Subject: Handheld intubation device for our emergency teams

Dear colleagues,

I run airway equipment for a regional hospital authority, which buys by open tender for emergency departments and ambulances. Difficult intubations often fall to staff who do few of them. We need a handheld, motor-driven video intubation device: a blade that holds the tracheal tube, and a steerable scope that leads the tube into the trachea. Expect 1,000 complete sets a year.

One hand must hold and steer it. With a tube loaded, but without its supply cable, it may weigh 400 g. Over its last 120 mm, the part in the mouth may be 20 mm high and 30 mm wide. The operator must see both the throat around the blade and the view ahead of the scope.

The scope must reach 130 mm past the end of a 7.0 tube about 310 mm long, cover its stroke in 5 seconds and push with 5 N. Its tip must bend 100 degrees in any direction, within a second. Tubes are 5.0 to 7.0 mm in bore and 6.7 to 9.6 mm outside, with 15 mm connectors to ISO 5356-1. Once placed, the tube must come free, connector included. We flush through the scope with Luer syringes (ISO 80369-7).

The blade's end must bear the 65 N test load of ISO 7376, and the grip a thumb braced with 30 N.

Whatever touches the patient is thrown away. What we keep is wiped with disinfectant and must stay dry inside. Changing over takes no tools, and no release may need more than 20 N from a finger.

Our display units supply an isolated 6 V through a 12-pin, 9 mm push-pull plug. The device may draw 10 W. They take two composite video signals, talk RS-485 and have a stop button. Nothing may move unless a control is held, and a stop must leave both pictures on.

Bids are scored against these figures, so please give a verdict on each.

Kind regards,
Airway equipment lead

The designer's answer:

**What the throat and the tube fix**

The smallest tube has a 5.0 mm bore, so I make the scope 4.7 mm across, which leaves 0.3 mm in the tube itself. Parked, its tip lies 9 mm inside the end of a 7.0 tube. Reaching 130 mm past it takes 139 mm of stroke; I provide 160 mm, which gives 151 mm. The hard loads are 65 N on the blade's end and the small moment that bends the tip through a long, curved cord.

**What is kept and what is thrown away**

Motors could sit with the scope, but then three 10 g gearmotors would go in the bin after each patient. I put them in a sealed base and couple them to a throwaway cassette, 62 x 61 x 14 mm, which carries the scope. The throat camera also stays with the base, on a baton inside the throwaway blade, behind a 1 mm window. The blade's way bends 33 degrees back and then 86 forward, so the baton is a flexible TPU hose; a rigid one could not be drawn out.

**Where the spare scope goes**

A reel for 139 mm in one turn is 44 mm across, or 49 mm over the cord. The cassette is 59 x 58 mm inside, and the drums and rollers need that space. The pull wires would also have to cross a turning hub. Instead the cord is anchored in the cassette, rises in a free loop and returns between two rollers; feeding shrinks the loop. The price is a loop about 170 mm tall above the cassette.

**Pushing a slippery cord**

Two acetal rollers, geared together at 16 mm centres, pinch the cord in grooved silicone tyres with an estimated 15 N. At two contacts, 5 N needs a friction coefficient of 5 / (2 x 15) = 0.17. The cord runs at 5.65 mm radius, so 40 mm/s is 68 rpm. The controller limits the drive to 90 N mm. Journals, seal and tyres take an estimated 32 to 42, which leaves at least 48 / 5.65 = 8.5 N.

Wet tyres may slip, and the loop gives no hard stop. An infrared sensor in the deck therefore reads bands on the cord itself, from 1.65 mm away, and finds both ends of the stroke.

**Bending the tip**

One bending plane plus rolling the cord would reach every direction, but the roll would have to pass through the loop and the curved tube. I use ten links with hinges alternating at right angles: five per axis at 24 degrees give 120 degrees. The links are 4.4 mm across with sockets and wire eyes, and 10,000 a year are needed, so they are metal injection moulded in stainless steel 316.

Opposed wires run 1.45 mm off centre. A full bend moves them 3.0 mm, or 43 degrees on a drum of 4 mm radius. Stops at 100 degrees leave 4 mm for stretch. The rated 0.1 N m gives 25 N at the drum, of which an estimated 19 N passes seal and journals. Over 480 degrees of curve at a friction of 0.08, 51% arrives: 9.7 N, or 14 N mm. The section needs an estimated 11 to 14 N mm, so the worst case has no margin.

**Three drives alike, through a sealed deck**

Each drive has a bought 150:1 gearmotor and an 18:30 brass gear pair, 250:1 in all. The output shaft runs in two 683 bearings in a milled aluminium chassis, which holds the gear centres. Shafts and dogs are turned stainless steel, at 3,000 of each a year. A magnet in each spur gear faces an angle sensor on the main board.

A sprung dog on each shaft passes through the deck, sealed by an O-ring in its own groove. Its key tapers 6 degrees a side and seats in a drum without play. The dog's pin has 0.03 mm in its slot, whose edges end 1.7 mm off the axis: 1.0 degree at the drum, 2.8 at the tip. I accept that, since the operator steers by picture.

Two pins locate the cassette and two acetal clips hold it against the dogs' springs.

**A blade that lets the tube go**

A closed channel would trap the tube, because its 15.5 mm connector cannot pass an 11 mm bore. The channel is open along one side, with two lips that leave about 8.4 mm. A 9.6 mm tube springs in and is pushed out sideways. Tubes under about 8.4 mm outside are not held by the lips, only by their connector.

The nose is 17 mm high and 27 mm wide, lips included. Body and cover are clear PC mouldings, welded ultrasonically into a box. Toward the spatula the cover's back thickens from 1.8 to 3.1 mm and the front wall to 2.7 mm. The thumb tab is moulded with the body, so no weld carries it.

The blade encloses the base's neck and forms the grip, so joystick and feed keys sit on the blade. Six spring pins on the neck connect them.

**Keeping the base dry**

The shells are moulded PC-ABS with 2 mm walls, drafted by at least 1 degree. A silicone bead 1.7 mm high is squeezed into a 1.2 mm seam by seven screws; ribs between the screws stiffen the rim. Silicone caps shut the screw wells.

**Wiring and stopping**

One 3 mm cable carries power, data and both videos through a moulded relief; a crimp ring takes its pull. The scope's lead plugs into the top of the base. The baton's lead runs below the seam, clear of the gasket.

Motor power has its own switch. A missing blade, a missing scope or the display's stop button opens it in hardware. So do comparators on the main board, which read the joystick's wipers and the keys directly, when no control is held; the controller opens it then too. The cameras have a separate rail.

**Assembly and service**

Bearings, shafts, gears, dogs and motors go on the chassis, which is screwed into the front shell, followed by the board and gasket. The rear shell brings contacts, socket, cable and baton. The cassette is closed on slack wires; a spanner then sets four adjusters through windows in its floor until each wire holds 3 N. In use the blade slides on, the cassette clips down and plugs in, and the tube is threaded over the scope. The base opens from behind, under its caps.

**Check against the brief**

The model that follows still lacks changes called for here, such as the soft edges on the channel's lips, which hold up its release.

- Mass, 400 g: met on an estimate of 350 g.
- Mouth section, 20 x 30 mm: met, 17 x 27 mm.
- Two views: met in layout, by 120-degree cameras on the baton and in the scope's tip.
- One hand: joystick and feed keys lie in a row on the grip's back, for the thumb; handling to be tested.
- Patient parts thrown away: met; the base's camera stays behind the blade's window.
- Changeover without tools: met, by strap, clips and plug.
- Reach, 130 mm: met, 151 mm. A tube under 298 mm leaves the parked tip exposed; the scope must then park farther back, for which I need your tubes' lengths.
- Stroke in 5 s: met, 4 s.
- Push, 5 N: 8.5 N at the rollers by calculation; what the tube's curve takes of it is to be worked out, and grip on a lubricated cord to be tested.
- Bend, 100 degrees in a second: geometry gives 120 degrees in 0.7 s with wires that don't stretch; the time that stretch adds, and torque at worst friction, to be tested. If torque falls short, the cover must be softer.
- Tubes: the scope passes their bores, but perhaps not their connectors. The 7.0 tube's narrows to 5.8 mm; the same 0.6 mm wall in a 5.0 tube would leave 3.8. Please send your connectors' bores; any under 4.7 mm calls for a slimmer scope. Small tubes lie loose in the channel, so holding them is missed. Both lips need soft edges, moulded on, that narrow the gap for a 6.7 mm tube and fold aside for larger ones; stiff lips that close would jam a 6.0 tube on the scope inside it. The edges' section and hardness are still to be worked out, since an edge folded in beside a 9.6 mm tube must not grip it as it slides down the scope. Hold, push-out and the edges' bond are to be tested with each size, as short tubes may end before the nose lip.
- Tube release: met in layout; connectors seat in a 15 mm cone to ISO 5356-1. The connector's wings twist only 22 degrees each way before they meet the deck, so its release is to be tested.
- Luer flushing: met at the port; flow through the scope's 1.3 mm channel tube to be tested.
- Blade, 65 N: estimated 26 MPa and 7 mm of deflection; to be tested.
- Thumb, 30 N: estimated 33 MPa; to be tested.
- Wiping: sealed in layout; tightness, and PC-ABS against your disinfectants, to be tested.
- Release, 20 N: missed by calculation at the lower rib of a clip pressed on its own. The tongue takes 12 N at 9.5 mm, and the dogs' springs hold the clip shut with 15 N at 4.6 mm. Until the keys have found their slots, the springs press with 12 N each instead of 7, which puts 15 x 12 / 7 = 26 N on the clip. Level with the lid, its upper finger rib would be 6.9 mm from the tongue and need (114 + 120) / 6.9 = 34 N. The clips therefore stand 8 mm above the lid, with their ribs 14.9 and 12.1 mm from the tongue: 234 / 14.9 = 16 N at the upper and 234 / 12.1 = 19 N at the lower, without the palm holding the cassette down. The toes' friction comes on top: at a coefficient of 0.2 it adds 26 x 0.2 x 9.9 = 51 N mm, which makes 19 and 24 N, so the tongues must be softer. The taller clips are also more easily knocked; if a knock frees the cassette in tests, they need guards. The blade takes an estimated 11 N; the scope's plug to be tested. Seating the cassette can take 3 x 12 = 36 N from the palm, besides the clips' own snap.
- Power, 10 W: 9.5 W by calculation, too close to call met. Without a limit, two stalled bending motors would take 7.2 W, the feed at its limit up to 0.28 A x 6 V = 1.7 W and the electronics 1.8 W, 10.7 W in all. The bending motors' drivers therefore limit each to 0.5 A, for a sixth less stall torque: 6.0 + 1.7 + 1.8 = 9.5 W, to be measured, as the electronics' share is an estimate; above 10 W, the motors' limits must drop.
- Display connection, hold-to-move and pictures after a stop: met in the circuit. If hold-to-move rested on the controller's program alone, a hang could drive the scope on in the airway, so the comparators cut motor power whenever joystick and keys are at rest. The program, the cut with the controller hung, and the joystick's return to the band that counts as rest are to be tested.
- Volume: 1,000 sets suits the moulds and cut metal parts.

One more weak spot: the cassette's lower left corner may lift about 1 mm, which leaves an estimated 4 to 6 N on each key, and about 1 N on the left-right key if the clips' play doubles. Whether that keeps the keys seated at full torque is to be worked out before release; if not, the corner needs a catch of its own.

design.py (build123d, millimetres) builds the pieces and their assembly, and ends with product, the parts list, where each made piece names the folder of its shop programs. Its other words: bodies: what moves as one, the first standing still; joins: how the copies of a body hold; joints: a tree, each at 0 in the pose drawn; after: joints that move first; holds_by: the pair that keeps a setting, or hand, or load; flexible: thin and springy; couples: gears, screws, belts and cables; springs: their two ends; cables: drawn only; order: each copy with the way it comes from, and how far; show: about six seconds of the product at work; stands: false if it is held, hung or bolted down; tube: a soft hose that may be pinched shut; prop: only held or worked on; slings: cloth or cord fast to two bodies; bends: pressed aside as the other moves; in_place: wound, tied or threaded where it sits; yearly: how many are made in a year; spec: the ratings, loads, sizes and flows of such a product; turn: leaves its place by turning; drives: what moves each axis; tools: tool points with their payload. Part 1 of 3:

FILE: design.py
"""Handheld image-guided intubation robot: a reusable base with three servos, a clear blade, and a flexible scope in a cassette."""
import math
from functools import cache

from build123d import *


# Handpiece frame: the cord runs down Y through the cassette, the blade curves toward +X, the cassette's face looks along +Z.
LEAN, LIFT = 32, 259.6
DRAFT, BOSS_DRAFT, RIB_DRAFT = 1.5, 0.6, 0.6
LEFT, RIGHT = -40, 22  # sides of cassette and base head
SPINE = [(17, 0), (121, -33), (86, 21.5), (39, 45.5), (54, 19)]  # length and turn of each stretch of the tube's way

# Screws for plastics
TAP_D, TAP_PILOT, TAP_CLEAR, TAP_HEAD_ROOM, TAP_BOSS = 2.2, 1.75, 2.5, 4.7, 4.6
LONG_SCREW, SHORT_SCREW = 9.5, 6.5
SLIP_PLAY = 0.2  # between mouldings that locate each other

# Base shells
BASE_WALL, BASE_DRAFT, BACK_EDGE_R, DECK_EDGE_R = 2, 1, 5, 2.5
DECK_Z, SEAM_Z, BACK_Z, HEAD_TOP = -7, -13, -49, 79
BASE_PLAN = [(RIGHT, HEAD_TOP, 7), (LEFT, HEAD_TOP, 7), (LEFT, 19, 10), (-16.5, -4, 35), (-15.8, -44, 60), (-27, -91, 150),
             (-61.8, -167, 5.8), (-49.7, -172.1, 5.8), (-12, -102, 400), (7.5, -35, 100), (8, 4, 25), (RIGHT, 19, 10)]
BASE_BACK = [(90, BACK_Z), (3, BACK_Z, 12), (-16, -35, 30), (-60, -29, 200), (-190, -19.5)]  # Y and Z of the back
SCOOP = [(3, 24), (6.5, 24), (10, 22.4), (10, 1), (8.5, -3), (8.5, -8), (3, -8)]  # room for retainer and connector
WING_R, WING_Z, WING_SPAN = 36, -9.2, (-3.5, -23)  # a dish in the deck, in which the connector's wings twist 22 degrees each way
SEAM_GAP, GASKET_T, GASKET_W, BEAD_T, BEAD_W = 1.2, 1, 3, 1.7, 0.5  # 30 Shore A, 0.4 N a mm of seam
FRONT_RIM, REAR_RIM = SEAM_Z + SEAM_GAP / 2, SEAM_Z - SEAM_GAP / 2
TOWERS = [(14, 71), (-32, 71), (14, 24.5), (-24, 11.5), (-4, -31), (-21.5, -95.5), (-47.2, -148.7)]  # the last two stand aside for the baton's lead
TOWER_D, TOWER_JOINT, TOWER_WEB, TOWER_PLAY, SPIGOT = 7.8, -16, 2.5, 0.8, 1
# Ribs from screw to screw under the deck, which hold the rim down on the gasket: their depth and their way
DECK_RIB_T, HEAD_RIB_Z, NECK_RIB_Z, NECK_RIB_N = 1.5, -21, -17, -3.3
NECK_TIES = [(31, -22), (100, -18.5), (160, -18.5)]  # ribs across the neck at its three screws, and their height in the rear shell
TOWER_TIE_Z = -22  # ribs from the head's towers to its walls
HEAD_RIB = [TOWERS[4], (-11.5, -3, 20), TOWERS[3], (-36, 23.5, 5), (-36, 67, 3), (-28, 75, 3), (10, 75, 3), (18, 67, 3), (18, 28.5, 3), TOWERS[2], (2.5, 6, 20), (1.5, -24, 5), (-2.5, -30)]
WASHER_D, WASHER_T = 5, 0.3  # nylon, M2: seals the screw's well
WELL_SEAT, WELL_CAP_T, WELL_SQUEEZE = 6.4, 1.5, 0.3  # a cap shuts each well, so that the base wipes clean
DECK_PINS, DECK_PIN_D = [(12, 62), (-35, 26.5)], 3
INDEX_AT, INDEX_D, INDEX_L = (0, 70), 4, 4  # the sensor that reads the cord's depth marks
INDEX_NOSE = 3  # it stands through the cassette's floor, close under the cord
KEEPER_L, KEEPER_OUT, KEEPER_TOP = 12, 3.4, -9.6
CABLE_AT, CABLE_BOSS_Z, CABLE_BOSS_D, CABLE_HOLE, CABLE_D = (-7, -9), -46, 12, 6, 3
SOCKET_AT, SOCKET_D, SOCKET_FLANGE, SOCKET_L = (-2, -35), 7, (9, 1.5), 5  # X and Z of the video socket, M7 x 0.5
RELIEF_SQUEEZE, CABLE_RING = 0.3, (7, 2.5)  # the ring is crimped on the jacket and takes the cable's pull
LATCH_X, LATCH_Y, LATCH_W, LATCH_T, LATCH_GAP = -4.5, -23, 10, 2, 0.45  # the blade's strap goes on with about 5 N, and is lifted to come off
LATCH_WING = (16, 10)  # its end and width: it stands 8 mm out beside the neck, where a finger gets under it
BARB_W, BARB_L, BARB_CATCH, LATCH_PLAY = 5, 4.2, 0.75, 0.2
STOP_SPAN, STOP_T, STOP_AT = (-11, 5), 2, 0.25  # the ridge on the deck that the blade's mouth meets
LEAD_Z, LEAD_GUIDES, BATON_LEAD_D = -17, (66, 128), 2  # the baton's lead lies under the seam, clear of the gasket
LEAD_ROWS = [(31, 3.6), (50, 2), (66, 0.5), (82, -0.2), (100, -0.35), (113, 0), (128, 0.8), (143, 2), (159.5, 2.6)]  # its way along the neck

# Servos: three alike, each with its motor 12 mm beside the output shaft
OUTPUTS = {"up-down": (-28, 54), "left-right": (-28, 32), "feed": (-8, 43)}
MODULE, PINION_TEETH, WHEEL_TEETH, BACKLASH = 0.5, 18, 30, 0.05
CENTRES = MODULE * (PINION_TEETH + WHEEL_TEETH) / 2
MOTORS = [(x + CENTRES, y) for x, y in OUTPUTS.values()]
CHASSIS_FRONT, CHASSIS_BACK, MOTOR_WALL = -26.5, -36.5, 1.3
CHASSIS_PLAN = [(12.5, 64, 3), (-35.5, 64, 3), (-35.5, 23, 3), (4, 23, 3), (12.5, 31.5, 3)]
CHASSIS_BOSSES, CHASSIS_SEAT, CHASSIS_WEB, GUSSET = [(-31.5, 43), (-2, 58), (5.5, 30.5)], 1, 2.5, 10
GUSSET_TURNS = (0, 45, 45)  # the first boss is tied to the rib behind the left keeper
MOTOR_SIZE, MOTOR_POCKET, MOTOR_SCREWS, MOTOR_PILOT = (10, 12, 24), (12.5, 14.5, 2.6), 9, 4
MOTOR_Z = CHASSIS_BACK + MOTOR_WALL
BEARING_BORE, BEARING_D, BEARING_W, BEARING_SPAN, BEARING_LIP = 3, 7, 3, 3, 5.8  # size 683
BEARING_SEAT = CHASSIS_FRONT - 2 * BEARING_W - BEARING_SPAN
BEARING_FIT, JOURNAL_FIT = BEARING_D + 0.02, BEARING_BORE - 0.02  # bonded, since a press would take up so small a bearing's play
SEAT_RELIEF = (7.3, 0.6)  # where the reamer runs out
GEAR_FRONT, GEAR_BACK, HUB_D, FLAT, GLUE_PLAY = -38.1, -40.1, 5, 1, 0.04  # FLAT: from the axis
MAGNET_D, MAGNET_H, MAGNET_SEAT, SHAFT_END = 4, 2, 4.05, -39
SHAFT_D, SHAFT_TIP, COLLAR_D, COLLAR_Z, SPRING_PILOT = 3.96, -13.9, 7.4, -25.4, 5.5
DOG_D, DOG_BORE, DOG_TOP, DOG_END, DOG_BORE_END = 7.2, 4, -7.5, -18.4, -11.1
DOG_TRAVEL, DOG_LIFT = 2.6, 0.8  # from its seat: down under a key that hasn't found its slot, and up without a cassette
KEY_W, KEY_TAPER, KEY_ROOT_R, KEY_D, KEY_TOP, DOG_PIN_D, DOG_PIN_Z = 2.4, 6, 1, 6, -4.6, 2, -16.6
DOG_PIN_L, DOG_PIN_HOLE = 7, DOG_PIN_D - 0.02  # m6 in H7: 0.012 to 0.028 tight; the deck's bore shuts the pin in
SEAL_Z, SEAL_BORE, SEAL_GROOVE, DECK_BORE, DECK_BOSS_Z = -9.5, 5, 2, 7.6, -18  # O-ring 5 x 1.5 of 50 Shore A, greased, squeezed 13%
SPRING_D, SPRING_WIRE, SPRING_COILS, SPRING_FREE, SPRING_FITTED = 7, 0.65, 3, 10.5, DOG_END - COLLAR_Z  # 7 N seated, 12 N pressed down

# Main board
BOARD_PLAN = [(18, 66.3, 2), (-36.5, 66.3, 2), (-36.5, 25, 2), (-34.8, 20.7, 1), (9.3, 20.7, 1), (9.3, 29.2, 3), (18, 29.2, 2)]
BOARD_POSTS, BOARD_GAP, BOARD_T, BOARD_SCREW = [(-24, 43), (8, 59.5), (-3, 31)], 7, 1.2, 12
BOARD_Z, BOARD_THREAD = CHASSIS_BACK - BOARD_GAP - BOARD_T, 4.6
BRIDGE_AT, BRIDGE_SIZE = (-22.5, 59), (20, 12, 1.6)  # the tip camera's bridge, on the board's back

# Video baton
FERRULE_T, FERRULE_N, FERRULE_NECK, HOSE_D = 182, -1.3, 5.5, 5.5
CAMERA_T, CAMERA_L, CAMERA_D, CAMERA_BORE = 286, 12, 7.8, 6.4
HEAD_D, HEAD_FLATS, CAMERA_KEY = 9.5, 8, (2.25, 0.8)  # the flats lie in the blade's cradle and a pin clocks the camera to them, so its view is upright

# Blade: rows of distance along the spine, back and front edge, depth, and the radii of the three rounded corners
BLADE_WALL, BLADE_FACE, WELD_STEP = 1.8, -5, 0.9
DIRECTOR_W, DIRECTOR_H, COLLAPSE = 0.5, 0.45, 0.3  # the energy directors as moulded, and how far each weld sinks
BLADE_ROWS = [(41, -19.2, 8.9, -33.9, 7, 5, 3), (50, -23.5, 8.9, -33.3, 10, 5.5, 3), (66, -24.2, 8.9, -32.5, 11, 6, 3), (88, -24.5, 8.9, -33, 11, 6, 3),
              (103, -24, 8.9, -33.5, 12, 6, 3), (118, -25.5, 8.9, -35.5, 13, 6, 3), (131, -27, 8.9, -36.5, 13, 6, 3), (146, -26, 9, -35, 13, 6, 3),
              (162, -22.5, 9.2, -32, 12, 6, 3), (177, -18, 8.9, -28, 10, 5.5, 3), (191, -9.6, 8.4, -21.5, 6, 5, 1.8), (206, -8.3, 8.2, -19.2, 4.8, 4.8, 1),
              (258, -8.1, 8.2, -18.9, 4.8, 4.6, 1), (284, -8.1, 8.2, -20.2, 2.6, 2.2, 1), (295, -8.1, 8.2, -20.2, 1.2, 1, 1)]
MOUTH_T, NOSE_T = BLADE_ROWS[0][0], BLADE_ROWS[-1][0]
# The cover's back and the front wall thicken toward the spatula's root, which bears 65 N at under half of its yield
NOSE_WALLS = [(MOUTH_T, BLADE_WALL, BLADE_WALL), (BLADE_ROWS[-3][0], BLADE_WALL, BLADE_WALL), (BLADE_ROWS[-2][0], 3.1, 2.7), (NOSE_T, 3.1, 2.7)]
CHANNEL_W, CHANNEL_WALL, LIP_Z = 11, 1.8, 5.3
FRONT_WALL = [(44, -1), (64, LIP_Z + 0.3), (130, LIP_Z + 0.3), (200, 1.5), (284, 1.5), (296, -2.8)]  # heights along the spine
BACK_WALL = [(44, -2), (64, 0), (140, 0), (195, 2.5), (245, 2.5), (266, LIP_Z + 1), (287, LIP_Z + 1), (294, -1)]  # above the tube's middle through the bend
NOSE_LIP_FROM, NOSE_LIP_TO, NOSE_LIP_N = 264, 287, 2  # leaves 8.4 mm for the tube to be pushed out through
LIP_FROM, LIP_TO, LIP_T, TAB_T, TAB_N, TAB_W, TAB_TOP = 69, 126, 1.5, 115, (5.7, 8.3), 7, 16
TAB_GUSSET_T, TAB_GUSSET_N, TAB_FLARE = 1.5, 11.5, 1.2  # two gussets run from the tab down to the seam, and it flares into the wall's top
GRIP_RIBS, RIB_T = [104, 115, 126, 137, 148, 159, 170], 1.25
RIDGE_AT, RIDGE_H, RIDGE_T = 95, 3, 1.8  # across the back edge, below the keys
COLLAR_T, COLLAR_PLAY = 46.5, 0.15  # the rib that holds the neck at the mouth
SPATULA_BEND, SPATULA_TIP, SPATULA_T, SPATULA_EDGE = (-18, -277, 45), (20, -283.5), 3.4, -2.5
FLANGE_T, FLANGE_LINE, TISSUE_R = 3.4, [(9, -289.5, 25), (-29, -287.5, 18)], 0.7
ROOT_LAP, FLANGE_N = 1.3, -7.4  # the spatula's root runs into the nose over its whole depth
WINDOW_T, WINDOW_AT, WINDOW_LAP, WINDOW_PLAY = 1, 292.4, 0.7, 0.1  # bonded between two ribs, so that no groove cuts the wall

# Controls, in the frame of the spine at PANEL_T: across, Z, along
PANEL_T, NECK_N, PANEL_N, PANEL_THICK = 74, -14.8, -16.6, 1
PANEL_ENDS, PANEL_EDGES, PANEL_RIBS, PANEL_STEP = (-17, 21.5), (-20, -7), (-15.5, 20), -18.5
STICK_AT, STICK_HOLE, STICK_TILT, KNOB_D, KNOB_N = -9.5, 7, 15, 11, -32
KEYS_AT, BUTTON_D, BUTTON_N, KEYPAD_N, SWITCH_H, KEY_LIFT = (5.5, 14.5), 5.6, -29.2, -22.4, 2.5, 0.3  # 70 Shore A; pressed, the keys still top the ridge
CONTACT_AT, CONTACT_Z, CONTACT_PITCH, CONTACTS = 2, REAR_RIM - 2, 2.54, 6
RAMP_L, RAMP_RISE = 11.5, 3.7  # leads the spring pins on to the board

# Cassette
CASE_BOTTOM, CASE_TOP, CASE_Z, CASE_WALL = 22, 83, 7, 1.5
CASE_PLAN = [(RIGHT, CASE_TOP, 3), (LEFT, CASE_TOP, 3), (LEFT, CASE_BOTTOM, 3), (RIGHT, CASE_BOTTOM, 3)]
CASE_IN = CASE_Z - CASE_WALL
SIDE_SCREW, SIDE_TOWER_D, SIDE_WEB = (-36.3, 37.5), 6.6, 3.4  # beside the left clip: it holds the lid down against the dogs' springs
CASE_SCREWS, CASE_TOWER_D, CASE_JOINT, CASE_WEB = [(15.5, 76.5), (15.5, 28.5), (-18, 76.5), (-16, 28.5), SIDE_SCREW], 7.2, -1.5, 1.8
CORD_D, CORD_WAY, SADDLES = 4.7, 5.3, (33.4, 62)
ANCHOR_X, ANCHOR_NECK, ANCHOR_TOP, LEAD_D, LEAD_Y = -28, 6.6, 101, 4, 88
RETAINER_D, RETAINER_MOUTH, RETAINER_NECK, RETAINER_FLANGE = 19.5, 2, 8.4, 17
CONE_D, CONE_TAPER = 15.47, 1 / 40  # ISO 5356-1, 15 mm cone
PORT_AT, PORT_D, LUER_D, LUER_TAPER, PORT_INLET_Z = (-34.9, 77.9), 6.5, 4.3, 0.06, -2.8  # ISO 80369-7 Luer slip
LID_HOLE, LID_DIMPLES, AXLE_D = (0, 52.5, 5), [OUTPUTS["up-down"], (-6.5, 62.5)], 3.3
LID_SLIT = [(0.9, 54), (2.2, 54), (3, 67), (3, 79.5), (1.8, 79.5), (1.8, 69), (-1.8, 71.5), (-1.8, 79.5), (-3, 79.5), (-3, 70.8), (1.6, 67.4)]
LID_WINDOW = [(-5.8, 24, 0.4), (5.8, 24, 0.4), (0, 35, 2.4)]
CLIP_Y, CLIP_W, CLIP_GAP, CLIP_T, CLIP_TOP, CLIP_END = 52, 20, 2.3, 2, 15, -15  # the clips stand above the lid, so that a finger's 20 N free them against the dogs' springs
TONGUE_Z, TONGUE_T, TONGUE_W, TONGUE_IN, PEG_AT, PEG_D, PEG_HEAD = -2.5, 1, 14, 5.4, (-3.2, 5), 1.6, (2.6, 0.7)
TOE_PLAY, TOE_RISE = 0.15, 0.3  # a toe rises so far as it swings out, and its catch slopes to suit
JOURNAL_D, RUN_PLAY, END_PLAY = 8.4, 0.3, 0.2  # the dogs lift drums and roller against the lid
DRUM_R, DRUM_FLANGE_R, DRUM_HUB_D, DRUM_AXLE_D, LEAD_IN = 4, 5.2, 9.7, 6.4, 0.5  # 0.1 N m leaves 19 N in a wire after seal and journals
LUG_R, DRUM_STOP, STOP_W = 5.3, 100, 2.4  # the stops leave 4 mm of wire for stretch
WIRE_D, CRIMP_D, CRIMP_L = 0.3, 1.8, 2.8  # PTFE-coated 1 x 7 strand that breaks at 100 N
SHEATH_D, LINER_D = 0.6, 0.44
ADJUSTER_D, ADJUSTER_L, ADJUSTER_FLATS, ADJUSTER_HEAD, ADJUSTER_SOCKET = 2, 6, 3, 2, 4  # M2 barrel: sets each sheath 1.5 mm either way
ADJUSTER_AT, NUT_AT, NUT_FLATS, NUT_T = 6.5, 9, 4, 1.6  # from the drum's axis
SEAT_SPAN, SEAT_W, SEAT_GAP, PASSING = (6.6, 10.9), 14.4, 0.1, 8
SPANNER_SPAN, SPANNER_W = (11.5, 15.6), 12  # windows in the floor, which the deck covers
ROLLER_MODULE, ROLLER_TEETH, ROLLER_SQUARE, TYRE_D, TYRE_W = 0.8, 20, 3.8, 14.6, 6.6
TYRE_PINCH, TYRE_STRETCH = 0.7 + RUN_PLAY / 2, 0.4  # 70 Shore A: about 15 N on the cord once the journals' play is taken up
ROLLERS = [OUTPUTS["feed"], (-OUTPUTS["feed"][0], OUTPUTS["feed"][1])]
FEED_R = ROLLERS[1][0] - CORD_D / 2

# Bending section and tip
LINKS, LINK_PITCH, LINK_D, LINK_BORE, LINK_SWING = 10, 3.2, 4.4, 3.4, 24  # under the cover
KNUCKLE_R, KNUCKLE_NECK, KNUCKLE_PLAY, SOCKET_WALL, WEB_Z = 1, 0.9, 0.05, 0.45, 1.2
LINK_FACE = LINK_PITCH - KNUCKLE_R - SOCKET_WALL - 0.05
WIRE_R, WIRE_HOLE, LUMEN = 1.45, 0.4, 2.1
CHEEK_IN, FERRULE_D, FERRULE_L = 1.1, 0.5, 1.5  # the cheeks behind the sockets, and the ferrules on the wires' ends
SPIGOT_D, ROOT_SHOULDER, ROOT_END = 3.6, 0.5, -3.5  # the root collar's spigot
COVER_BORE = LINK_D + 0.05
TIP_L, TIP_CUP, TIP_CUP_D, TIP_R = 6.5, 2.6, 3.4, 0.6  # cup
LENS_AT, LENS_W, LENS_L, CHANNEL_AT, CHANNEL_D, LAMPS_AT, LAMP_D = 1.05, 1.15, 2.5, -0.7, 1.3, [(0.05, 1.33), (0.05, -1.33)], 0.8
TIP_Z = LINKS * LINK_PITCH + LINK_FACE
WORKING_LENGTH, FEED = 330, 160  # from the cassette's outlet to the retracted tip, and the stroke
SCOPE_T, SCOPE_N = 290.5, 1.05  # the retracted section lies as a chord in the tube's last bend
SCOPE_BACK = WORKING_LENGTH - CASE_BOTTOM - SCOPE_T - (TIP_Z + TIP_L)
DRUM_TURN = round(math.degrees(LINKS * WIRE_R * math.sin(math.radians(LINK_SWING / 2)) / DRUM_R), 1)

# Tracheal tube, size 7.0
TUBE_D, TUBE_BORE, TUBE_FROM, TUBE_TO, FLANGE_Y, CUFF = 9.6, 7, 10, sum(s[0] for s in SPINE), -7, (268, 304)
BALLOON_AT, BALLOON_WAY, BALLOON_L = (8.5, -28.5, 1), (0.72, -0.69, 0), 23

# Free cord and supply cable
LOOP = [(-33, 120, -2), (-42, 144, -9), (-50, 169, -18), (-55, 194, -24), (-55, 219, -24), (-47, 242, -20), (-31, 252, -10), (-14, 244, 0),
        (1, 225, 9), (9, 201, 14), (10, 172, 12), (7, 144, 6), (3, 118, 2)]
COIL = [(-22, -7, -92), (-42, 2, -106), (-55, 23, -118), (-62, 55, -124), (-58, 86, -121), (-49, 104, -115), (-33, 111, -103), (-17, 105, -89), (-3, 90, -77),
        (13, 59, -70), (13, 20, -68), (1, -11, -64), (-15, -28, -75), (-28, -35, -85), (-41, -28, -96), (-52, -5, -106), (-57, 25, -112), (-52, 58, -110),
        (-44, 83, -105), (-31, 96, -95), (-19, 97, -84), (-7, 87, -74), (7, 58, -66), (7, 22, -63), (-1, -13, -58), (-19, -27, -71), (-31, -31, -81),
        (-42, -23, -91), (-51, -4, -100), (-56, 24, -106), (-52, 53, -103), (-44, 76, -98), (-35, 93, -88)]
PLUG_AT, PLUG_WAY = (-25, 104, -80), (28, 31, 21)

# Sockets along the main board's lower and upper edge, by their X; their plugs and leads pass the screw towers
LOWER_SOCKETS = {"left-right": -30.7, "contacts": -22.8, "supply": -8.7, "baton": 4.9}
UPPER_SOCKETS = {"video": -23.5, "up-down": -10.6, "feed": -4.7, "index": 1.7}


def slope(degrees):
    return math.tan(math.radians(degrees))


def outline(corners, inset=0.0, plane=Plane.XY):
    """A closed line through corners (x, y, radius), moved inward by inset."""
    points = [Vector(c[0], c[1]) for c in corners]
    before, after = points[-1:] + points[:-1], points[1:] + points[:1]
    hand = math.copysign(1, sum(a.cross(b).Z for a, b in zip(points, after)))
    arcs = []
    for last, here, following, corner in zip(before, points, after, corners):
        come, go = (here - last).normalized(), (following - here).normalized()
        turn = math.atan2(come.cross(go).Z, come.dot(go))
        left = Vector(0, 0, 1).cross((come + go).normalized())
        tip = here + left * (hand * inset / math.cos(turn / 2))
        r = max(corner[2] - inset * hand * math.copysign(1, turn), 0.1) if len(corner) > 2 else 0
        reach, rise = r * abs(math.tan(turn / 2)), math.copysign(r / math.cos(turn / 2) - r, turn)
        arcs.append([plane.from_local_coords(p) for p in (tip - come * reach, tip + left * rise, tip + go * reach)])
    edges = []
    for arc, following in zip(arcs, arcs[1:] + arcs[:1]):
        if arc[0] != arc[2]:
            edges.append(Edge.make_three_point_arc(*arc))
        edges.append(Edge.make_line(arc[2], following[0]))
    return Wire(edges)


def drafted(corners, z0, z1, draft=DRAFT, inset=0.0):
    """A prism that has its outline at z0 and narrows toward z1."""
    return Solid.make_loft([outline(corners, inset, Plane.XY.offset(z0)), outline(corners, inset + abs(z1 - z0) * slope(draft), Plane.XY.offset(z1))], True)


def post(x, y, z0, z1, d, draft=BOSS_DRAFT):
    """A round boss or core pin that is d across at z0 and narrows toward z1."""
    foot, h = Plane((x, y, z0), x_dir=(1, 0, 0), z_dir=(0, 0, z1 - z0)), abs(z1 - z0)
    return Solid.make_cone(d / 2, d / 2 - h * slope(draft), h, foot) if draft else Solid.make_cylinder(d / 2, h, foot)


def rod(start, way, length, d):
    return Solid.make_cylinder(d / 2, length, Plane(start, z_dir=way))


def oblong(x, y, w, h, *r):
    return [(x + i * w / 2, y + j * h / 2, *r) for i, j in ((1, 1), (-1, 1), (-1, -1), (1, -1))]


def band(line, width):
    """The corners of a strip along a line of corners (x, y, radius)."""
    points = [Vector(c[0], c[1]) for c in line]
    legs = [(b - a).normalized() for a, b in zip(points, points[1:])]
    sides = []
    for way in (1, -1):
        side = []
        for here, come, go, corner in zip(points, legs[:1] + legs, legs + legs[-1:], line):
            turn = math.atan2(come.cross(go).Z, come.dot(go))
            x, y, _ = here + Vector(0, 0, way).cross((come + go).normalized()) * (width / 2 / math.cos(turn / 2))
            side.append((x, y, *(r - way * math.copysign(width / 2, turn) for r in corner[2:])))
        sides += side[::way]
    return sides


def rim(faces):
    """The edges round a patch of faces."""
    edges = [e for face in faces for e in face.edges()]
    return [e for e in edges if sum(e.is_same(other) for other in edges) == 1]


def station(t):
    """The plane across the spine, t from Y = 0: its x points to the blade's front, its y along Z, its z toward the tip."""
    x = y = heading = 0.0
    for k, (length, turn) in enumerate(SPINE):
        run = t if k == len(SPINE) - 1 else min(t, length)
        bend = math.radians(turn) * run / length
        chord = run * (math.sin(bend / 2) / (bend / 2) if bend else 1)
        x, y = x + chord * math.sin(heading + bend / 2), y - chord * math.cos(heading + bend / 2)
        heading, t = heading + bend, t - run
    return Plane((x, y, 0), x_dir=(math.cos(heading), math.sin(heading), 0), z_dir=(math.sin(heading), -math.cos(heading), 0))


def beside(t, n, along=0.0, z=0.0):
    return station(t).from_local_coords((n, z, along))


def patch(t, n0, n1, a0, a1):
    """The corners in plan of a rectangle that lies square to the spine."""
    return [tuple(beside(t, n, a))[:2] for n, a in ((n0, a0), (n1, a0), (n1, a1), (n0, a1))]


def between(rows, t):
    """The row at t, on curves through the given rows that never overshoot them."""
    rates = [[(v - u) / (b[0] - a[0]) for u, v in zip(a, b)] for a, b in zip(rows, rows[1:])]
    slopes = [rates[0], *([2 * p * q / (p + q) if p * q > 0 else 0 for p, q in zip(a, b)] for a, b in zip(rates, rates[1:])), rates[-1]]
    k = min(max(sum(row[0] <= t for row in rows) - 1, 0), len(rows) - 2)
    h = rows[k + 1][0] - rows[k][0]
    s = (t - rows[k][0]) / h
    return [(1 + 2 * s) * (1 - s) ** 2 * a + s * (1 - s) ** 2 * h * p + s * s * (3 - 2 * s) * b + s * s * (s - 1) * h * q
            for a, b, p, q in zip(rows[k], rows[k + 1], slopes[k], slopes[k + 1])][1:]


def steps(a, b, pitch):
    count = round((b - a) / pitch)
    return [a + (b - a) * k / count for k in range(count + 1)]


def spine_path(a, b):
    knots = [sum(s[0] for s in SPINE[:k]) for k in range(len(SPINE))]
    ts = [a, *(t for t in knots if a < t < b), b]
    return Wire([Edge.make_line(beside(p, 0), beside(q, 0)) if q <= SPINE[0][0] else Edge.make_three_point_arc(beside(p, 0), beside((p + q) / 2, 0), beside(q, 0))
                 for p, q in zip(ts, ts[1:])])


def profile(points):
    """A half section (radius, height) to revolve about Z."""
    return Face(outline(points, 0, Plane.XZ))


def gear_face(module, teeth, backlash, z):
    """An involute spur gear, 20 degrees, with a tooth on +X."""
    pitch_r = module * teeth / 2
    base_r, tip_r, root_r = pitch_r * math.cos(math.radians(20)), pitch_r + module, pitch_r - 1.25 * module
    involute = lambda r: math.tan(math.acos(min(base_r / r, 1))) - math.acos(min(base_r / r, 1))
    half = lambda r: (math.pi * module / 2 - backlash) / (2 * pitch_r) + involute(pitch_r) - involute(r)
    edges = []
    for k in range(teeth):
        at = lambda r, side, k=k: Vector(r * math.cos(a := 2 * math.pi * k / teeth + side * half(r)), r * math.sin(a), z)
        edges += [Edge.make_three_point_arc(at(root_r, -1), at(pitch_r, -1), at(tip_r, -1)), Edge.make_line(at(tip_r, -1), at(tip_r, 1)),
                  Edge.make_three_point_arc(at(tip_r, 1), at(pitch_r, 1), at(root_r, 1)), Edge.make_line(at(root_r, 1), at(root_r, -1, k + 1))]
    return Face(Wire(edges))


def d_face(d, flat, z):
    """The section of a shaft with a flat toward +X."""
    y = math.sqrt(d * d / 4 - flat * flat)
    return Face(Wire([Edge.make_three_point_arc((flat, y, z), (-d / 2, 0, z), (flat, -y, z)), Edge.make_line((flat, -y, z), (flat, y, z))]))


# ---------------------------------------------------------------- Base

CONTACT_L = CONTACTS * CONTACT_PITCH + 1.3
FERRULE = Plane(beside(FERRULE_T, FERRULE_N, 0, SEAM_Z), station(FERRULE_T).x_dir, station(FERRULE_T).z_dir)
CAMERA = Plane(beside(CAMERA_T, 0, -CAMERA_L / 2, SEAM_Z), station(CAMERA_T).x_dir, station(CAMERA_T).z_dir)
SOCKET_Y = HEAD_TOP - (SEAM_Z - SOCKET_AT[1]) * slope(BASE_DRAFT)
CLIPS = [Pos(LEFT, CLIP_Y) * Rot(0, 0, 180), Pos(RIGHT, CLIP_Y)]


def deck_hollows(wall):
    """Scoop and dish, and what lies so far under them."""
    top, end = WING_SPAN
    dish = [(WING_R - 6, top + 3), (WING_R - 3, top + 3), (WING_R, top), (WING_R, end), (WING_R - 3, end - 3), (WING_R - 6, end - 3)]
    return [Solid.revolve(Face(outline(SCOOP, -wall)), 360, Axis.Y), Pos(0, 0, WING_Z + WING_R) * Solid.revolve(Face(outline(dish, -wall)), 360, Axis.Y)]


@cache
def front_body(wall=0.0):
    """The front half of the base, or what lies so far under its skin."""
    body = drafted(BASE_PLAN, SEAM_Z, DECK_Z - wall, DRAFT, wall)
    scoop, dish = deck_hollows(wall)
    return body.fillet(DECK_EDGE_R - wall, body.faces().sort_by(Axis.Z)[-1].edges()) - scoop - dish


@cache
def rear_body(wall=0.0):
    """The rear half of the base, or what lies so far under its skin."""
    back = Face(outline([*BASE_BACK, (BASE_BACK[-1][0], 10), (BASE_BACK[0][0], 10)], wall, Plane.YZ.offset(-100)))
    body = drafted(BASE_PLAN, SEAM_Z, BACK_Z - 5, BASE_DRAFT, wall) & Solid.extrude(back, (200, 0, 0))
    body = body.fillet(BACK_EDGE_R - wall, rim(f for f in body.faces() if f.normal_at().Z < -0.5))
    return body + post(*CABLE_AT, CABLE_BOSS_Z + wall, -25, CABLE_BOSS_D - 2 * wall, -2)


def back_z(y):
    """The base's back at y, away from its blends."""
    (y0, z0, *_), (y1, z1, *_) = next(pair for pair in zip(BASE_BACK, BASE_BACK[1:]) if y >= pair[1][0])
    return z0 + (z1 - z0) * (y - y0) / (y1 - y0)


def across(corners, x, width):
    """A section in Y and Z, drawn out about x."""
    return Solid.extrude(Face(outline(corners, 0, Plane.YZ.offset(x - width / 2))), (width, 0, 0))


def ferrule_seat():
    return rod(FERRULE.origin - FERRULE.z_dir * 3.5, FERRULE.z_dir, 6, FERRULE_NECK + 0.1)


def contact_notch(more=0.0):
    return drafted(patch(PANEL_T, NECK_N - 2, NECK_N + 3, CONTACT_AT - CONTACT_L / 2, CONTACT_AT + CONTACT_L / 2), CONTACT_Z - 2.05 - more, SEAM_Z + 1, -3, -0.05 - more)


def deck_ribs(root):
    """They stand clear of the gasket, and are cut back over the rear shell's towers."""
    neck = [TOWERS[4], *((*tuple(beside(t, NECK_RIB_N))[:2], 40) for t in (48, 65, 82)), TOWERS[5], *((*tuple(beside(t, NECK_RIB_N))[:2], 40) for t in (120, 140)), (*TOWERS[6], 40),
            tuple(beside(FERRULE_T - 7, FERRULE_N - 2.5))[:2]]
    towers = [post(x, y, TOWER_JOINT + SPIGOT + 0.3, HEAD_RIB_Z - 1, TOWER_D + 1, -DRAFT) for x, y in TOWERS]
    ribs = [drafted(band(line, DECK_RIB_T), root, z, RIB_DRAFT) - [*towers, *deck_hollows(BASE_WALL / 2)] for line, z in ((HEAD_RIB, HEAD_RIB_Z), (neck, NECK_RIB_Z))]
    room = drafted(BASE_PLAN, root, TOWER_JOINT, DRAFT, GASKET_W + 0.2)
    return [*ribs, *(drafted(patch(t, -20, 10, -DECK_RIB_T / 2, DECK_RIB_T / 2), root, TOWER_JOINT + SPIGOT + 0.3, RIB_DRAFT) & room for t, _ in NECK_TIES)]


def make_front_shell():
    under = DECK_Z - BASE_WALL / 2
    with BuildPart() as shell:
        add(front_body())
        split(bisect_by=Plane.XY.offset(FRONT_RIM))
        add(front_body(BASE_WALL), mode=Mode.SUBTRACT)
        add(deck_ribs(under))
        # Bosses for the rear shell's screws
        add([post(x, y, TOWER_JOINT, under, TAP_BOSS, -BOSS_DRAFT) for x, y in TOWERS])
        add([post(x, y, TOWER_JOINT - 1, under - 0.4, TAP_PILOT + 0.08, 0.5) for x, y in TOWERS], mode=Mode.SUBTRACT)
        # Bosses for the chassis and seal bores for the dogs
        add([post(x, y, CHASSIS_FRONT - CHASSIS_SEAT, under, TAP_BOSS, -BOSS_DRAFT) for x, y in CHASSIS_BOSSES])
        gusset = Solid.make_loft([outline(oblong(0, 0, GUSSET, 1.2), 0, Plane.XY.offset(under)), outline(oblong(0, 0, TAP_BOSS - 0.4, 0.9), 0, Plane.XY.offset(CHASSIS_FRONT + 1))])
        add([Pos(x, y) * Rot(0, 0, turn + side) * gusset for (x, y), turn in zip(CHASSIS_BOSSES, GUSSET_TURNS) for side in (0, 90)])
        add([post(x, y, under - 2, CHASSIS_FRONT - 2, TAP_PILOT - 0.25, -0.5) for x, y in CHASSIS_BOSSES], mode=Mode.SUBTRACT)
        add([post(x, y, DECK_BOSS_Z, under, DECK_BORE + 2.8, -DRAFT) for x, y in OUTPUTS.values()])
        add([post(x, y, DECK_BOSS_Z - 1, DECK_Z + 1, DECK_BORE, 0) for x, y in OUTPUTS.values()], mode=Mode.SUBTRACT)
        add([post(x, y, DECK_BOSS_Z, DECK_BOSS_Z + 0.8, DECK_BORE + 0.8, 30) for x, y in OUTPUTS.values()], mode=Mode.SUBTRACT)
        # Pins that locate the cassette
        add([post(x, y, DECK_Z, DECK_Z + 1.1, DECK_PIN_D) for x, y in DECK_PINS])
        add([post(x, y, DECK_Z + 1.1, DECK_Z + 1.8, DECK_PIN_D - 0.1, 25) for x, y in DECK_PINS])
        # Keepers for the two clips
        keeper = [(-1, FRONT_RIM), (KEEPER_OUT, FRONT_RIM), (KEEPER_OUT, FRONT_RIM + 0.8), (1.6, KEEPER_TOP), (-1, KEEPER_TOP)]
        for side in CLIPS:
            extrude(side * profile(keeper), KEEPER_L / 2, both=True)
        # The blade's stop, and the seats of index sensor and baton
        add(drafted([(*corner, 0.5) for corner in patch(MOUTH_T, *STOP_SPAN, STOP_AT - STOP_T, STOP_AT)], DECK_Z - 0.5, BLADE_FACE - 0.1))
        add(post(*INDEX_AT, DECK_Z - INDEX_L, under, INDEX_D + 2.6, -DRAFT))
        add([post(*INDEX_AT, DECK_Z - INDEX_L - 1, DECK_Z + 1, INDEX_D + 0.1, 0), ferrule_seat()], mode=Mode.SUBTRACT)
    return shell.part


def socket_hole():
    return rod((SOCKET_AT[0], HEAD_TOP - 4, SOCKET_AT[1]), (0, 1, 0), 40, SOCKET_D + 0.1)


CAP_SEATS = [(x, y, back_z(y) + WELL_CAP_T + 0.2) for x, y in TOWERS]


def screw_wells():
    return [post(x, y, TOWER_JOINT - TOWER_WEB, BACK_Z - 1, WASHER_D + SLIP_PLAY, -BOSS_DRAFT) + post(x, y, z, z - 4, WELL_SEAT, -BOSS_DRAFT) for x, y, z in CAP_SEATS]


def lead_guide(t):
    """A rib on the neck's wall, whose notch grips the baton's lead while the shells are closed."""
    n, half = between(LEAD_ROWS, t)[0], BATON_LEAD_D / 2
    rib = drafted(patch(t, n - 2.6, n + 5, -0.6, 0.6), REAR_RIM - 1, BACK_Z, -RIB_DRAFT) & rear_body(BASE_WALL / 2)
    notch = outline([(n - half - 0.1, REAR_RIM), (n - half + 0.05, LEAD_Z - half - 0.1, 0.8), (n + half - 0.05, LEAD_Z - half - 0.1, 0.8), (n + half + 0.1, REAR_RIM)], 0, station(t).offset(-2))
    return rib - Solid.extrude(Face(notch), station(t).z_dir * 4)


def tower_ties():
    """Ribs from the towers to the walls, under the leads and the front shell's ribs."""
    head = [Pos(x, y) * Rot(0, 0, turn) * drafted(oblong(8, 0, 16, 1), TOWER_TIE_Z, BACK_Z, -RIB_DRAFT) for (x, y), turn in zip(TOWERS, (45, 135, -10))]
    neck = [drafted(patch(t, -20, 10, -0.5, 0.5), z, BACK_Z, -RIB_DRAFT) for t, z in NECK_TIES]
    return [rib & rear_body(BASE_WALL / 2) for rib in (*head, *neck)]


def make_rear_shell():
    with BuildPart() as shell:
        add(rear_body())
        split(bisect_by=Plane.XY.offset(REAR_RIM), keep=Keep.BOTTOM)
        add(rear_body(BASE_WALL), mode=Mode.SUBTRACT)
        # Screw towers; the first centres the front shell's boss, the last is slotted toward it, the others are free
        add([post(x, y, TOWER_JOINT + SPIGOT, BACK_Z - 1, TOWER_D, -BOSS_DRAFT) & rear_body(BASE_WALL / 2) for x, y in TOWERS])
        add(tower_ties())
        add(screw_wells(), mode=Mode.SUBTRACT)
        with BuildSketch(Plane.XY.offset(TOWER_JOINT)):
            with Locations(TOWERS[0]):
                Circle((TAP_BOSS + SLIP_PLAY) / 2)
            with Locations(*TOWERS[1:-1]):
                Circle((TAP_BOSS + TOWER_PLAY) / 2)
            with Locations(TOWERS[-1]):
                SlotOverall(TAP_BOSS + TOWER_PLAY, TAP_BOSS + SLIP_PLAY, rotation=math.degrees(math.atan2(TOWERS[0][1] - TOWERS[-1][1], TOWERS[0][0] - TOWERS[-1][0])))
        extrude(amount=2 * SPIGOT, taper=-3, mode=Mode.SUBTRACT)
        add([post(x, y, SEAM_Z, TOWER_JOINT - TOWER_WEB - 1, TAP_D + TOWER_PLAY, 0) for x, y in TOWERS], mode=Mode.SUBTRACT)
        add([lead_guide(t) for t in LEAD_GUIDES])
        # The barb for the blade's strap: square toward the head, a ramp toward the tip
        foot, crest = LATCH_Y - BARB_L, back_z(LATCH_Y) - LATCH_GAP - BARB_CATCH
        add(across([(LATCH_Y, back_z(LATCH_Y) + 0.8), (LATCH_Y, crest), (LATCH_Y - 0.6, crest + 0.1), (foot, back_z(foot) + 0.1), (foot, back_z(foot) + 0.8)], LATCH_X, BARB_W))
        add(post(*CABLE_AT, CABLE_BOSS_Z - 1, CABLE_BOSS_Z + 3, CABLE_HOLE, 0), mode=Mode.SUBTRACT)
        add([socket_hole(), contact_notch(), ferrule_seat()], mode=Mode.SUBTRACT)
    return shell.part


def make_gasket():
    """A strip with a narrow bead that the shells' rims squeeze by 0.5 mm, and a lip that locates it in the front shell."""
    low, high, bead = SEAM_Z - GASKET_T / 2, SEAM_Z + GASKET_T / 2, (BASE_WALL - BEAD_W) / 2
    with BuildPart() as gasket:
        add(drafted(BASE_PLAN, low, high, 0, 0.1))
        add(drafted(BASE_PLAN, high, high + 1, 0, BASE_WALL + 0.1))
        add(drafted(BASE_PLAN, low - 1, high + 2, 0, GASKET_W), mode=Mode.SUBTRACT)
        add(drafted(BASE_PLAN, SEAM_Z - BEAD_T / 2, SEAM_Z + BEAD_T / 2, 0, bead) - drafted(BASE_PLAN, low - 1, high + 2, 0, bead + BEAD_W))
        # Its ends press on the ferrule's neck, and clear the flange
        for half, along in ((FERRULE_NECK / 2 - 0.25, 2), (FERRULE_FLANGE[0] + 0.3, FERRULE_FLANGE[2] + 0.2)):
            add(drafted(patch(FERRULE_T, FERRULE_N - half, FERRULE_N + half, -5, along), low - 1, high + 2, 0), mode=Mode.SUBTRACT)
    return gasket.part


def make_chassis():
    """Carries the three motors and the bearings of their output shafts."""
    front, back = Plane.XY.offset(CHASSIS_FRONT), Plane((0, 0, CHASSIS_BACK), x_dir=(1, 0, 0), z_dir=(0, 0, -1))
    flipped = lambda points: [back.location * Pos(x, -y) for x, y in points]
    with BuildPart() as chassis:
        extrude(Face(outline(CHASSIS_PLAN, 0, front)), CHASSIS_FRONT - CHASSIS_BACK, dir=(0, 0, -1))
        with BuildSketch(front):
            with Locations(*MOTORS):
                RectangleRounded(*MOTOR_POCKET)
        extrude(amount=MOTOR_Z - CHASSIS_FRONT, mode=Mode.SUBTRACT)
        with Locations(front):
            with Locations(*OUTPUTS.values()):
                CounterBoreHole(BEARING_LIP / 2, BEARING_FIT / 2, CHASSIS_FRONT - BEARING_SEAT)
                CounterSinkHole(BEARING_LIP / 2, BEARING_D / 2 + 0.3, counter_sink_angle=90)
            with Locations(*((x, y, BEARING_SEAT - CHASSIS_FRONT) for x, y in OUTPUTS.values())):
                Cylinder(SEAT_RELIEF[0] / 2, SEAT_RELIEF[1], align=(Align.CENTER, Align.CENTER, Align.MIN), mode=Mode.SUBTRACT)
            with Locations(*MOTORS):
                Hole(MOTOR_PILOT / 2 + 0.025)
                with GridLocations(0, MOTOR_SCREWS, 1, 2):
                    Hole(0.9)
            with Locations(*CHASSIS_BOSSES):
                CounterBoreHole(TAP_CLEAR / 2, TAP_BOSS / 2 + 0.05, CHASSIS_SEAT)
        with Locations(*flipped(BOARD_POSTS)):
            Hole(1, BOARD_THREAD)  # M2
            Hole(0.8, BOARD_THREAD + 1.2)
        with Locations(*flipped(CHASSIS_BOSSES)):
            Hole(TAP_HEAD_ROOM / 2, CHASSIS_FRONT - CHASSIS_BACK - CHASSIS_SEAT - CHASSIS_WEB)
    return chassis.part


SHAFT_FRONT = [(SHAFT_D / 2 - 0.4, SHAFT_TIP), (SHAFT_D / 2, SHAFT_TIP - 0.4), (SHAFT_D / 2, COLLAR_Z + 0.8), (SPRING_PILOT / 2, COLLAR_Z + 0.8), (SPRING_PILOT / 2, COLLAR_Z), (COLLAR_D / 2, COLLAR_Z)]
SHAFT_REAR = [(1.2, SHAFT_END), (JOURNAL_FIT / 2, SHAFT_END + 0.3), (JOURNAL_FIT / 2, CHASSIS_FRONT), (2.05, CHASSIS_FRONT), (2.05, CHASSIS_FRONT + 0.4), (COLLAR_D / 2, CHASSIS_FRONT + 0.4)]
SLOT_W, SLOT_L, SHAFT_FLAT = DOG_PIN_D + 0.03, DOG_TRAVEL + DOG_LIFT, BEARING_SEAT + 0.2


def make_output_shaft():
    """Runs in two bearings; the dog's pin slides in its slot and the wheel sits on its flat."""
    with BuildPart() as shaft:
        revolve(profile([(0, SHAFT_TIP), *SHAFT_FRONT, *SHAFT_REAR[::-1], (0, SHAFT_END)]), Axis.Z)
        with BuildSketch(Plane.YZ):
            with Locations((0, DOG_PIN_Z + DOG_LIFT - SLOT_L / 2)):
                SlotCenterToCenter(SLOT_L, SLOT_W, rotation=90)
        extrude(amount=SHAFT_D, both=True, mode=Mode.SUBTRACT)
        with Locations((FLAT, 0, SHAFT_FLAT)):
            Box(1, 4, 5, align=(Align.MIN, Align.CENTER, Align.MAX), mode=Mode.SUBTRACT)
    return shaft.part


DOG_NOSE = [(KEY_D / 2 - 0.4, KEY_TOP), (KEY_D / 2, KEY_TOP - 0.4), (KEY_D / 2, DOG_TOP), (DOG_D / 2 - 0.3, DOG_TOP), (DOG_D / 2, DOG_TOP - 0.3)]


def key_half(z):
    """Half the tapered key's width at z."""
    return KEY_W / 2 - (z - DOG_TOP) * slope(KEY_TAPER)


def make_dog():
    """The sprung, tapered key that seats in a drum without play, or drops into the roller; sealed in the deck by an O-ring."""
    groove = [(DOG_D / 2, SEAL_Z + SEAL_GROOVE / 2), (SEAL_BORE / 2, SEAL_Z + SEAL_GROOVE / 2), (SEAL_BORE / 2, SEAL_Z - SEAL_GROOVE / 2), (DOG_D / 2, SEAL_Z - SEAL_GROOVE / 2)]
    bore = [(DOG_BORE / 2 + 0.3, DOG_END), (DOG_BORE / 2, DOG_END + 0.3), (DOG_BORE / 2, DOG_BORE_END), (0, DOG_BORE_END + 0.7)]
    with BuildPart() as dog:
        revolve(profile([(0, KEY_TOP), *DOG_NOSE, *groove, (DOG_D / 2, DOG_END), *bore]), Axis.Z)
        for side in (1, -1):
            flank = [(side * key_half(KEY_TOP + 1), KEY_TOP + 1), (side * KEY_W / 2, DOG_TOP, KEY_ROOT_R), (side * DOG_D, DOG_TOP), (side * DOG_D, KEY_TOP + 1)]
            extrude(profile(flank), DOG_D, both=True, mode=Mode.SUBTRACT)
        with Locations((0, 0, DOG_PIN_Z)):
            Cylinder(DOG_PIN_HOLE / 2, DOG_D + 1, rotation=(0, 90, 0), mode=Mode.SUBTRACT)
    return dog.part


WHEEL_HUB = [(2.1, BEARING_SEAT), (2.1, BEARING_SEAT - 0.4), (HUB_D / 2, BEARING_SEAT - 0.4), (HUB_D / 2, GEAR_FRONT)]
PINION_FACE = CHASSIS_BACK - 0.3  # the end of the motor shaft's flat holds the hub clear of the chassis
PINION_HUB = [(HUB_D / 2, PINION_FACE), (HUB_D / 2, GEAR_FRONT)]
D_BORE = (BEARING_BORE + GLUE_PLAY, FLAT + GLUE_PLAY / 2)


def make_wheel():
    with BuildPart() as wheel:
        extrude(gear_face(MODULE, WHEEL_TEETH, BACKLASH, GEAR_BACK), GEAR_FRONT - GEAR_BACK, dir=(0, 0, 1))
        revolve(profile([(0, BEARING_SEAT), *WHEEL_HUB, (0, GEAR_FRONT)]), Axis.Z)
        extrude(d_face(*D_BORE, GEAR_BACK), 6, dir=(0, 0, 1), mode=Mode.SUBTRACT)
        add(post(0, 0, GEAR_BACK, SHAFT_END, MAGNET_SEAT, 0), mode=Mode.SUBTRACT)
    return wheel.part


def make_pinion():
    with BuildPart() as pinion:
        extrude(gear_face(MODULE, PINION_TEETH, BACKLASH, GEAR_BACK), GEAR_FRONT - GEAR_BACK, dir=(0, 0, 1))
        revolve(profile([(0, PINION_FACE), *PINION_HUB, (0, GEAR_FRONT)]), Axis.Z)
        extrude(d_face(*D_BORE, GEAR_BACK), 6, dir=(0, 0, 1), mode=Mode.SUBTRACT)
    return pinion.part


def sleeve(d, bore, length):
    with BuildPart() as tube:
        with BuildSketch():
            Circle(d / 2)
            if bore:
                Circle(bore / 2, mode=Mode.SUBTRACT)
        extrude(amount=length)
    return tube.part


RING_D, RING_BORE = BEARING_D - 0.05, 5


def make_bearing_spacer():
    """Holds the outer rings of a bearing pair apart."""
    return sleeve(RING_D, RING_BORE, BEARING_SPAN)

def make_dog_spring():
    """Lifts the dog into its drum or roller."""
    return sleeve(SPRING_D, SPRING_D - 2 * SPRING_WIRE, SPRING_FITTED)


def make_main_board():
    with BuildPart() as board:
        extrude(Face(outline(BOARD_PLAN)), BOARD_T, dir=(0, 0, 1))
        with Locations(*BOARD_POSTS):
            Hole(1.1)
    return board.part


RELIEF = [(3.9, 3.2), (3.9, BASE_WALL), (CABLE_HOLE / 2 + RELIEF_SQUEEZE, BASE_WALL), (CABLE_HOLE / 2 + RELIEF_SQUEEZE, 0), (4.2, 0), (4, -22), (2.5, -25), (2.2, -32)]


def make_cable_relief():
    """Its hole in the shell squeezes its neck, and the neck the cable."""
    with BuildPart() as relief:
        revolve(profile([(CABLE_D / 2, RELIEF[0][1]), *RELIEF, (CABLE_D / 2, RELIEF[-1][1])]), Axis.Z)
    return relief.part


FERRULE_BARREL = [(3.8, 10), (4.2, 9.6), (4.2, 0.2)]
FERRULE_FLANGE, FERRULE_SEAT, BATON_WAY = (3.4, -4.1, -2.9), 6, 3  # radius and faces of the inner flange, depth of the hose's seat


def make_baton_ferrule():
    r, end, face = FERRULE_FLANGE
    top, shoulder = FERRULE_BARREL[0][1], FERRULE_BARREL[-1][1]
    bore = [(BATON_WAY / 2, end), (BATON_WAY / 2, top - FERRULE_SEAT), ((HOSE_D + 0.1) / 2, top - FERRULE_SEAT), ((HOSE_D + 0.1) / 2, top)]
    with BuildPart() as ferrule:
        revolve(profile([*FERRULE_BARREL, (FERRULE_NECK / 2, shoulder), (FERRULE_NECK / 2, face), (r, face), (r, end), *bore]), Axis.Z)
    return ferrule.part


CAMERA_SEAT, CAMERA_WEB = 3.5, 4.5
CAMERA_NOSE = [(HEAD_FLATS / 2 - 0.3, CAMERA_L), (HEAD_D / 2, CAMERA_L - 0.6)]
CAMERA_TAIL = [(CAMERA_D / 2 - 0.5, 0), (CAMERA_D / 2, 1), (CAMERA_D / 2, 5), (HEAD_D / 2, 6.5)]


def make_camera_head():
    bore = [((HOSE_D + 0.1) / 2, 0), ((HOSE_D + 0.1) / 2, CAMERA_SEAT), (BATON_WAY / 2, CAMERA_SEAT), (BATON_WAY / 2, CAMERA_WEB), (CAMERA_BORE / 2, CAMERA_WEB), (CAMERA_BORE / 2, CAMERA_L)]
    with BuildPart() as head:
        revolve(profile([*CAMERA_NOSE, *CAMERA_TAIL[::-1], *bore]), Axis.Z)
        with GridLocations(0, HEAD_FLATS + 2, 1, 2):
            Box(HEAD_D, 2, 3 * CAMERA_L, mode=Mode.SUBTRACT)
        add(post(0, CAMERA_KEY[0], CAMERA_SEAT, CAMERA_WEB, CAMERA_KEY[1], 0), mode=Mode.SUBTRACT)
    return head.part


def baton_way():
    """Points and headings of the baton, from its seat in the ferrule to its seat in the camera head."""
    top = FERRULE_BARREL[0][1]
    return [(FERRULE.from_local_coords((0, 0, top - FERRULE_SEAT)), FERRULE.z_dir), (FERRULE.from_local_coords((0, 0, top + 0.5)), FERRULE.z_dir),
            *((beside(t, 0, 0, SEAM_Z), station(t).z_dir) for t in (215, 232, 248, 264)),
            (CAMERA.from_local_coords((0, 0, -0.5)), CAMERA.z_dir), (CAMERA.from_local_coords((0, 0, CAMERA_SEAT)), CAMERA.z_dir)]


def make_baton_hose():
    points, ways = zip(*baton_way())
    path = Wire([Edge.make_line(*points[:2]), Edge.make_spline(list(points[1:-1]), [ways[1], ways[-2]]), Edge.make_line(*points[-2:])])
    with BuildPart() as hose:
        with BuildSketch(Plane(points[0], z_dir=ways[0])):
            Circle(HOSE_D / 2)
            Circle(BATON_WAY / 2, mode=Mode.SUBTRACT)
        sweep(path=path)
    return hose.part


# ---------------------------------------------------------------- Blade

PANEL = station(PANEL_T)
PANEL_TOP = PANEL_N - PANEL_THICK


def blade_corners(t, side, wall=0.0, past=0.0):
    """The section of the body (side 1) or cover (side -1), so far under its skin, from the seam's back edge round to its front edge."""
    n0, n1, back, back_r, front_r, face_r = between(BLADE_ROWS, t)
    floor, front = (thick * wall / BLADE_WALL for thick in between(NOSE_WALLS, t))
    z, r0, r1 = (BLADE_FACE - wall, face_r, 1) if side > 0 else (back + floor, back_r, front_r)
    lean, foot = abs(z - SEAM_Z) * slope(BASE_DRAFT), past * slope(BASE_DRAFT)
    return [(n0 + wall - foot, SEAM_Z - side * past), (n0 + wall + lean, z, max(r0 - wall, 0.4)),
            (n1 - front - lean, z, max(r1 - wall, 0.4)), (n1 - front + foot, SEAM_Z - side * past)]


def blade_loft(section, side):
    """A loft through section(t) at even steps; mouth and nose lean in from the seam."""
    places = steps(MOUTH_T, NOSE_T, 6.5)
    planes = [station(t) for t in places]
    for k, lean in ((0, 3), (-1, -3)):
        end = planes[k]
        tilted = end.z_dir.rotate(Axis((0, 0, 0), end.x_dir), side * lean)
        planes[k] = Plane(end.origin + Vector(0, 0, SEAM_Z) - tilted.cross(end.x_dir) * SEAM_Z, end.x_dir, tilted)
    return Solid.make_loft([outline(section(t), 0, plane) for t, plane in zip(places, planes)])


@cache
def blade_core(side, wall):
    """All that lies so far under the skin of one half."""
    return blade_loft(lambda t: blade_corners(t, side, wall, 2), side)


def blade_shell(side, welded=True):
    """One half's wall, with the tongue (body) or the rebate (cover) of the weld step. As moulded the tongue is shorter, and carries the energy director."""
    land, depth = 1 if side > 0 else 0.9, -WELD_STEP if welded else DIRECTOR_H - WELD_STEP - COLLAPSE
    director = [] if welded else [(1.4 + k * DIRECTOR_W / 2, depth - DIRECTOR_H * (k == 0)) for k in (-1, 0, 1)]

    def section(t):
        outer, inner = blade_corners(t, side), blade_corners(t, side, BLADE_WALL)
        step = lambda k, way: [*((outer[k][0] + way * n, SEAM_Z + z) for n, z in ((land, 0), (land + 0.03, depth), *director)), (inner[k][0], SEAM_Z + depth)]
        return [*outer, *step(-1, -1), inner[2], inner[1], *step(0, 1)[::-1]]

    shell = blade_loft(section, side)
    # The nose's outer edges meet tissue, and are round
    skin = BLADE_FACE if side > 0 else BLADE_ROWS[-1][3]
    nose = shell.faces().sort_by_distance(beside(NOSE_T, 0, 1, skin - side * BLADE_WALL / 2))[0]
    return shell.fillet(TISSUE_R, nose.edges()[:5])


def channel_wall(rows, way):
    inner, foot = CHANNEL_W / 2, BLADE_FACE - 0.7

    def section(top):
        lean = (top - foot) * slope(BASE_DRAFT)
        return [(way * (inner - 0.05), foot), (way * (inner + CHANNEL_WALL + 0.1), foot), (way * (inner + CHANNEL_WALL + 0.1 - lean), top, 0.4), (way * (inner - 0.05 + lean), top, 0.4)]

    return Solid.make_loft([outline(section(*between(rows, t)), 0, station(t)) for t in steps(rows[0][0], rows[-1][0], 7)])


def control_holes(more=0.0):
    sizes = [(STICK_AT, STICK_HOLE), *((a, BUTTON_D + 0.5) for a in KEYS_AT)]
    return [rod(beside(PANEL_T, -20.5, a, SEAM_Z), -PANEL.x_dir, 6.5, d + 2 * more) for a, d in sizes]


def window_corners(inset=WINDOW_PLAY):
    """The tunnel's section at the window, less inset."""
    rear, front = (blade_corners(WINDOW_AT, side, BLADE_WALL) for side in (-1, 1))
    left, right, low, high = front[1][0] + inset, front[2][0] - inset, rear[1][1] + inset, front[1][1] - inset
    return [(left, low, 0.6), (right, low, 0.6), (right, high, 0.6), (left, high, 0.6)]
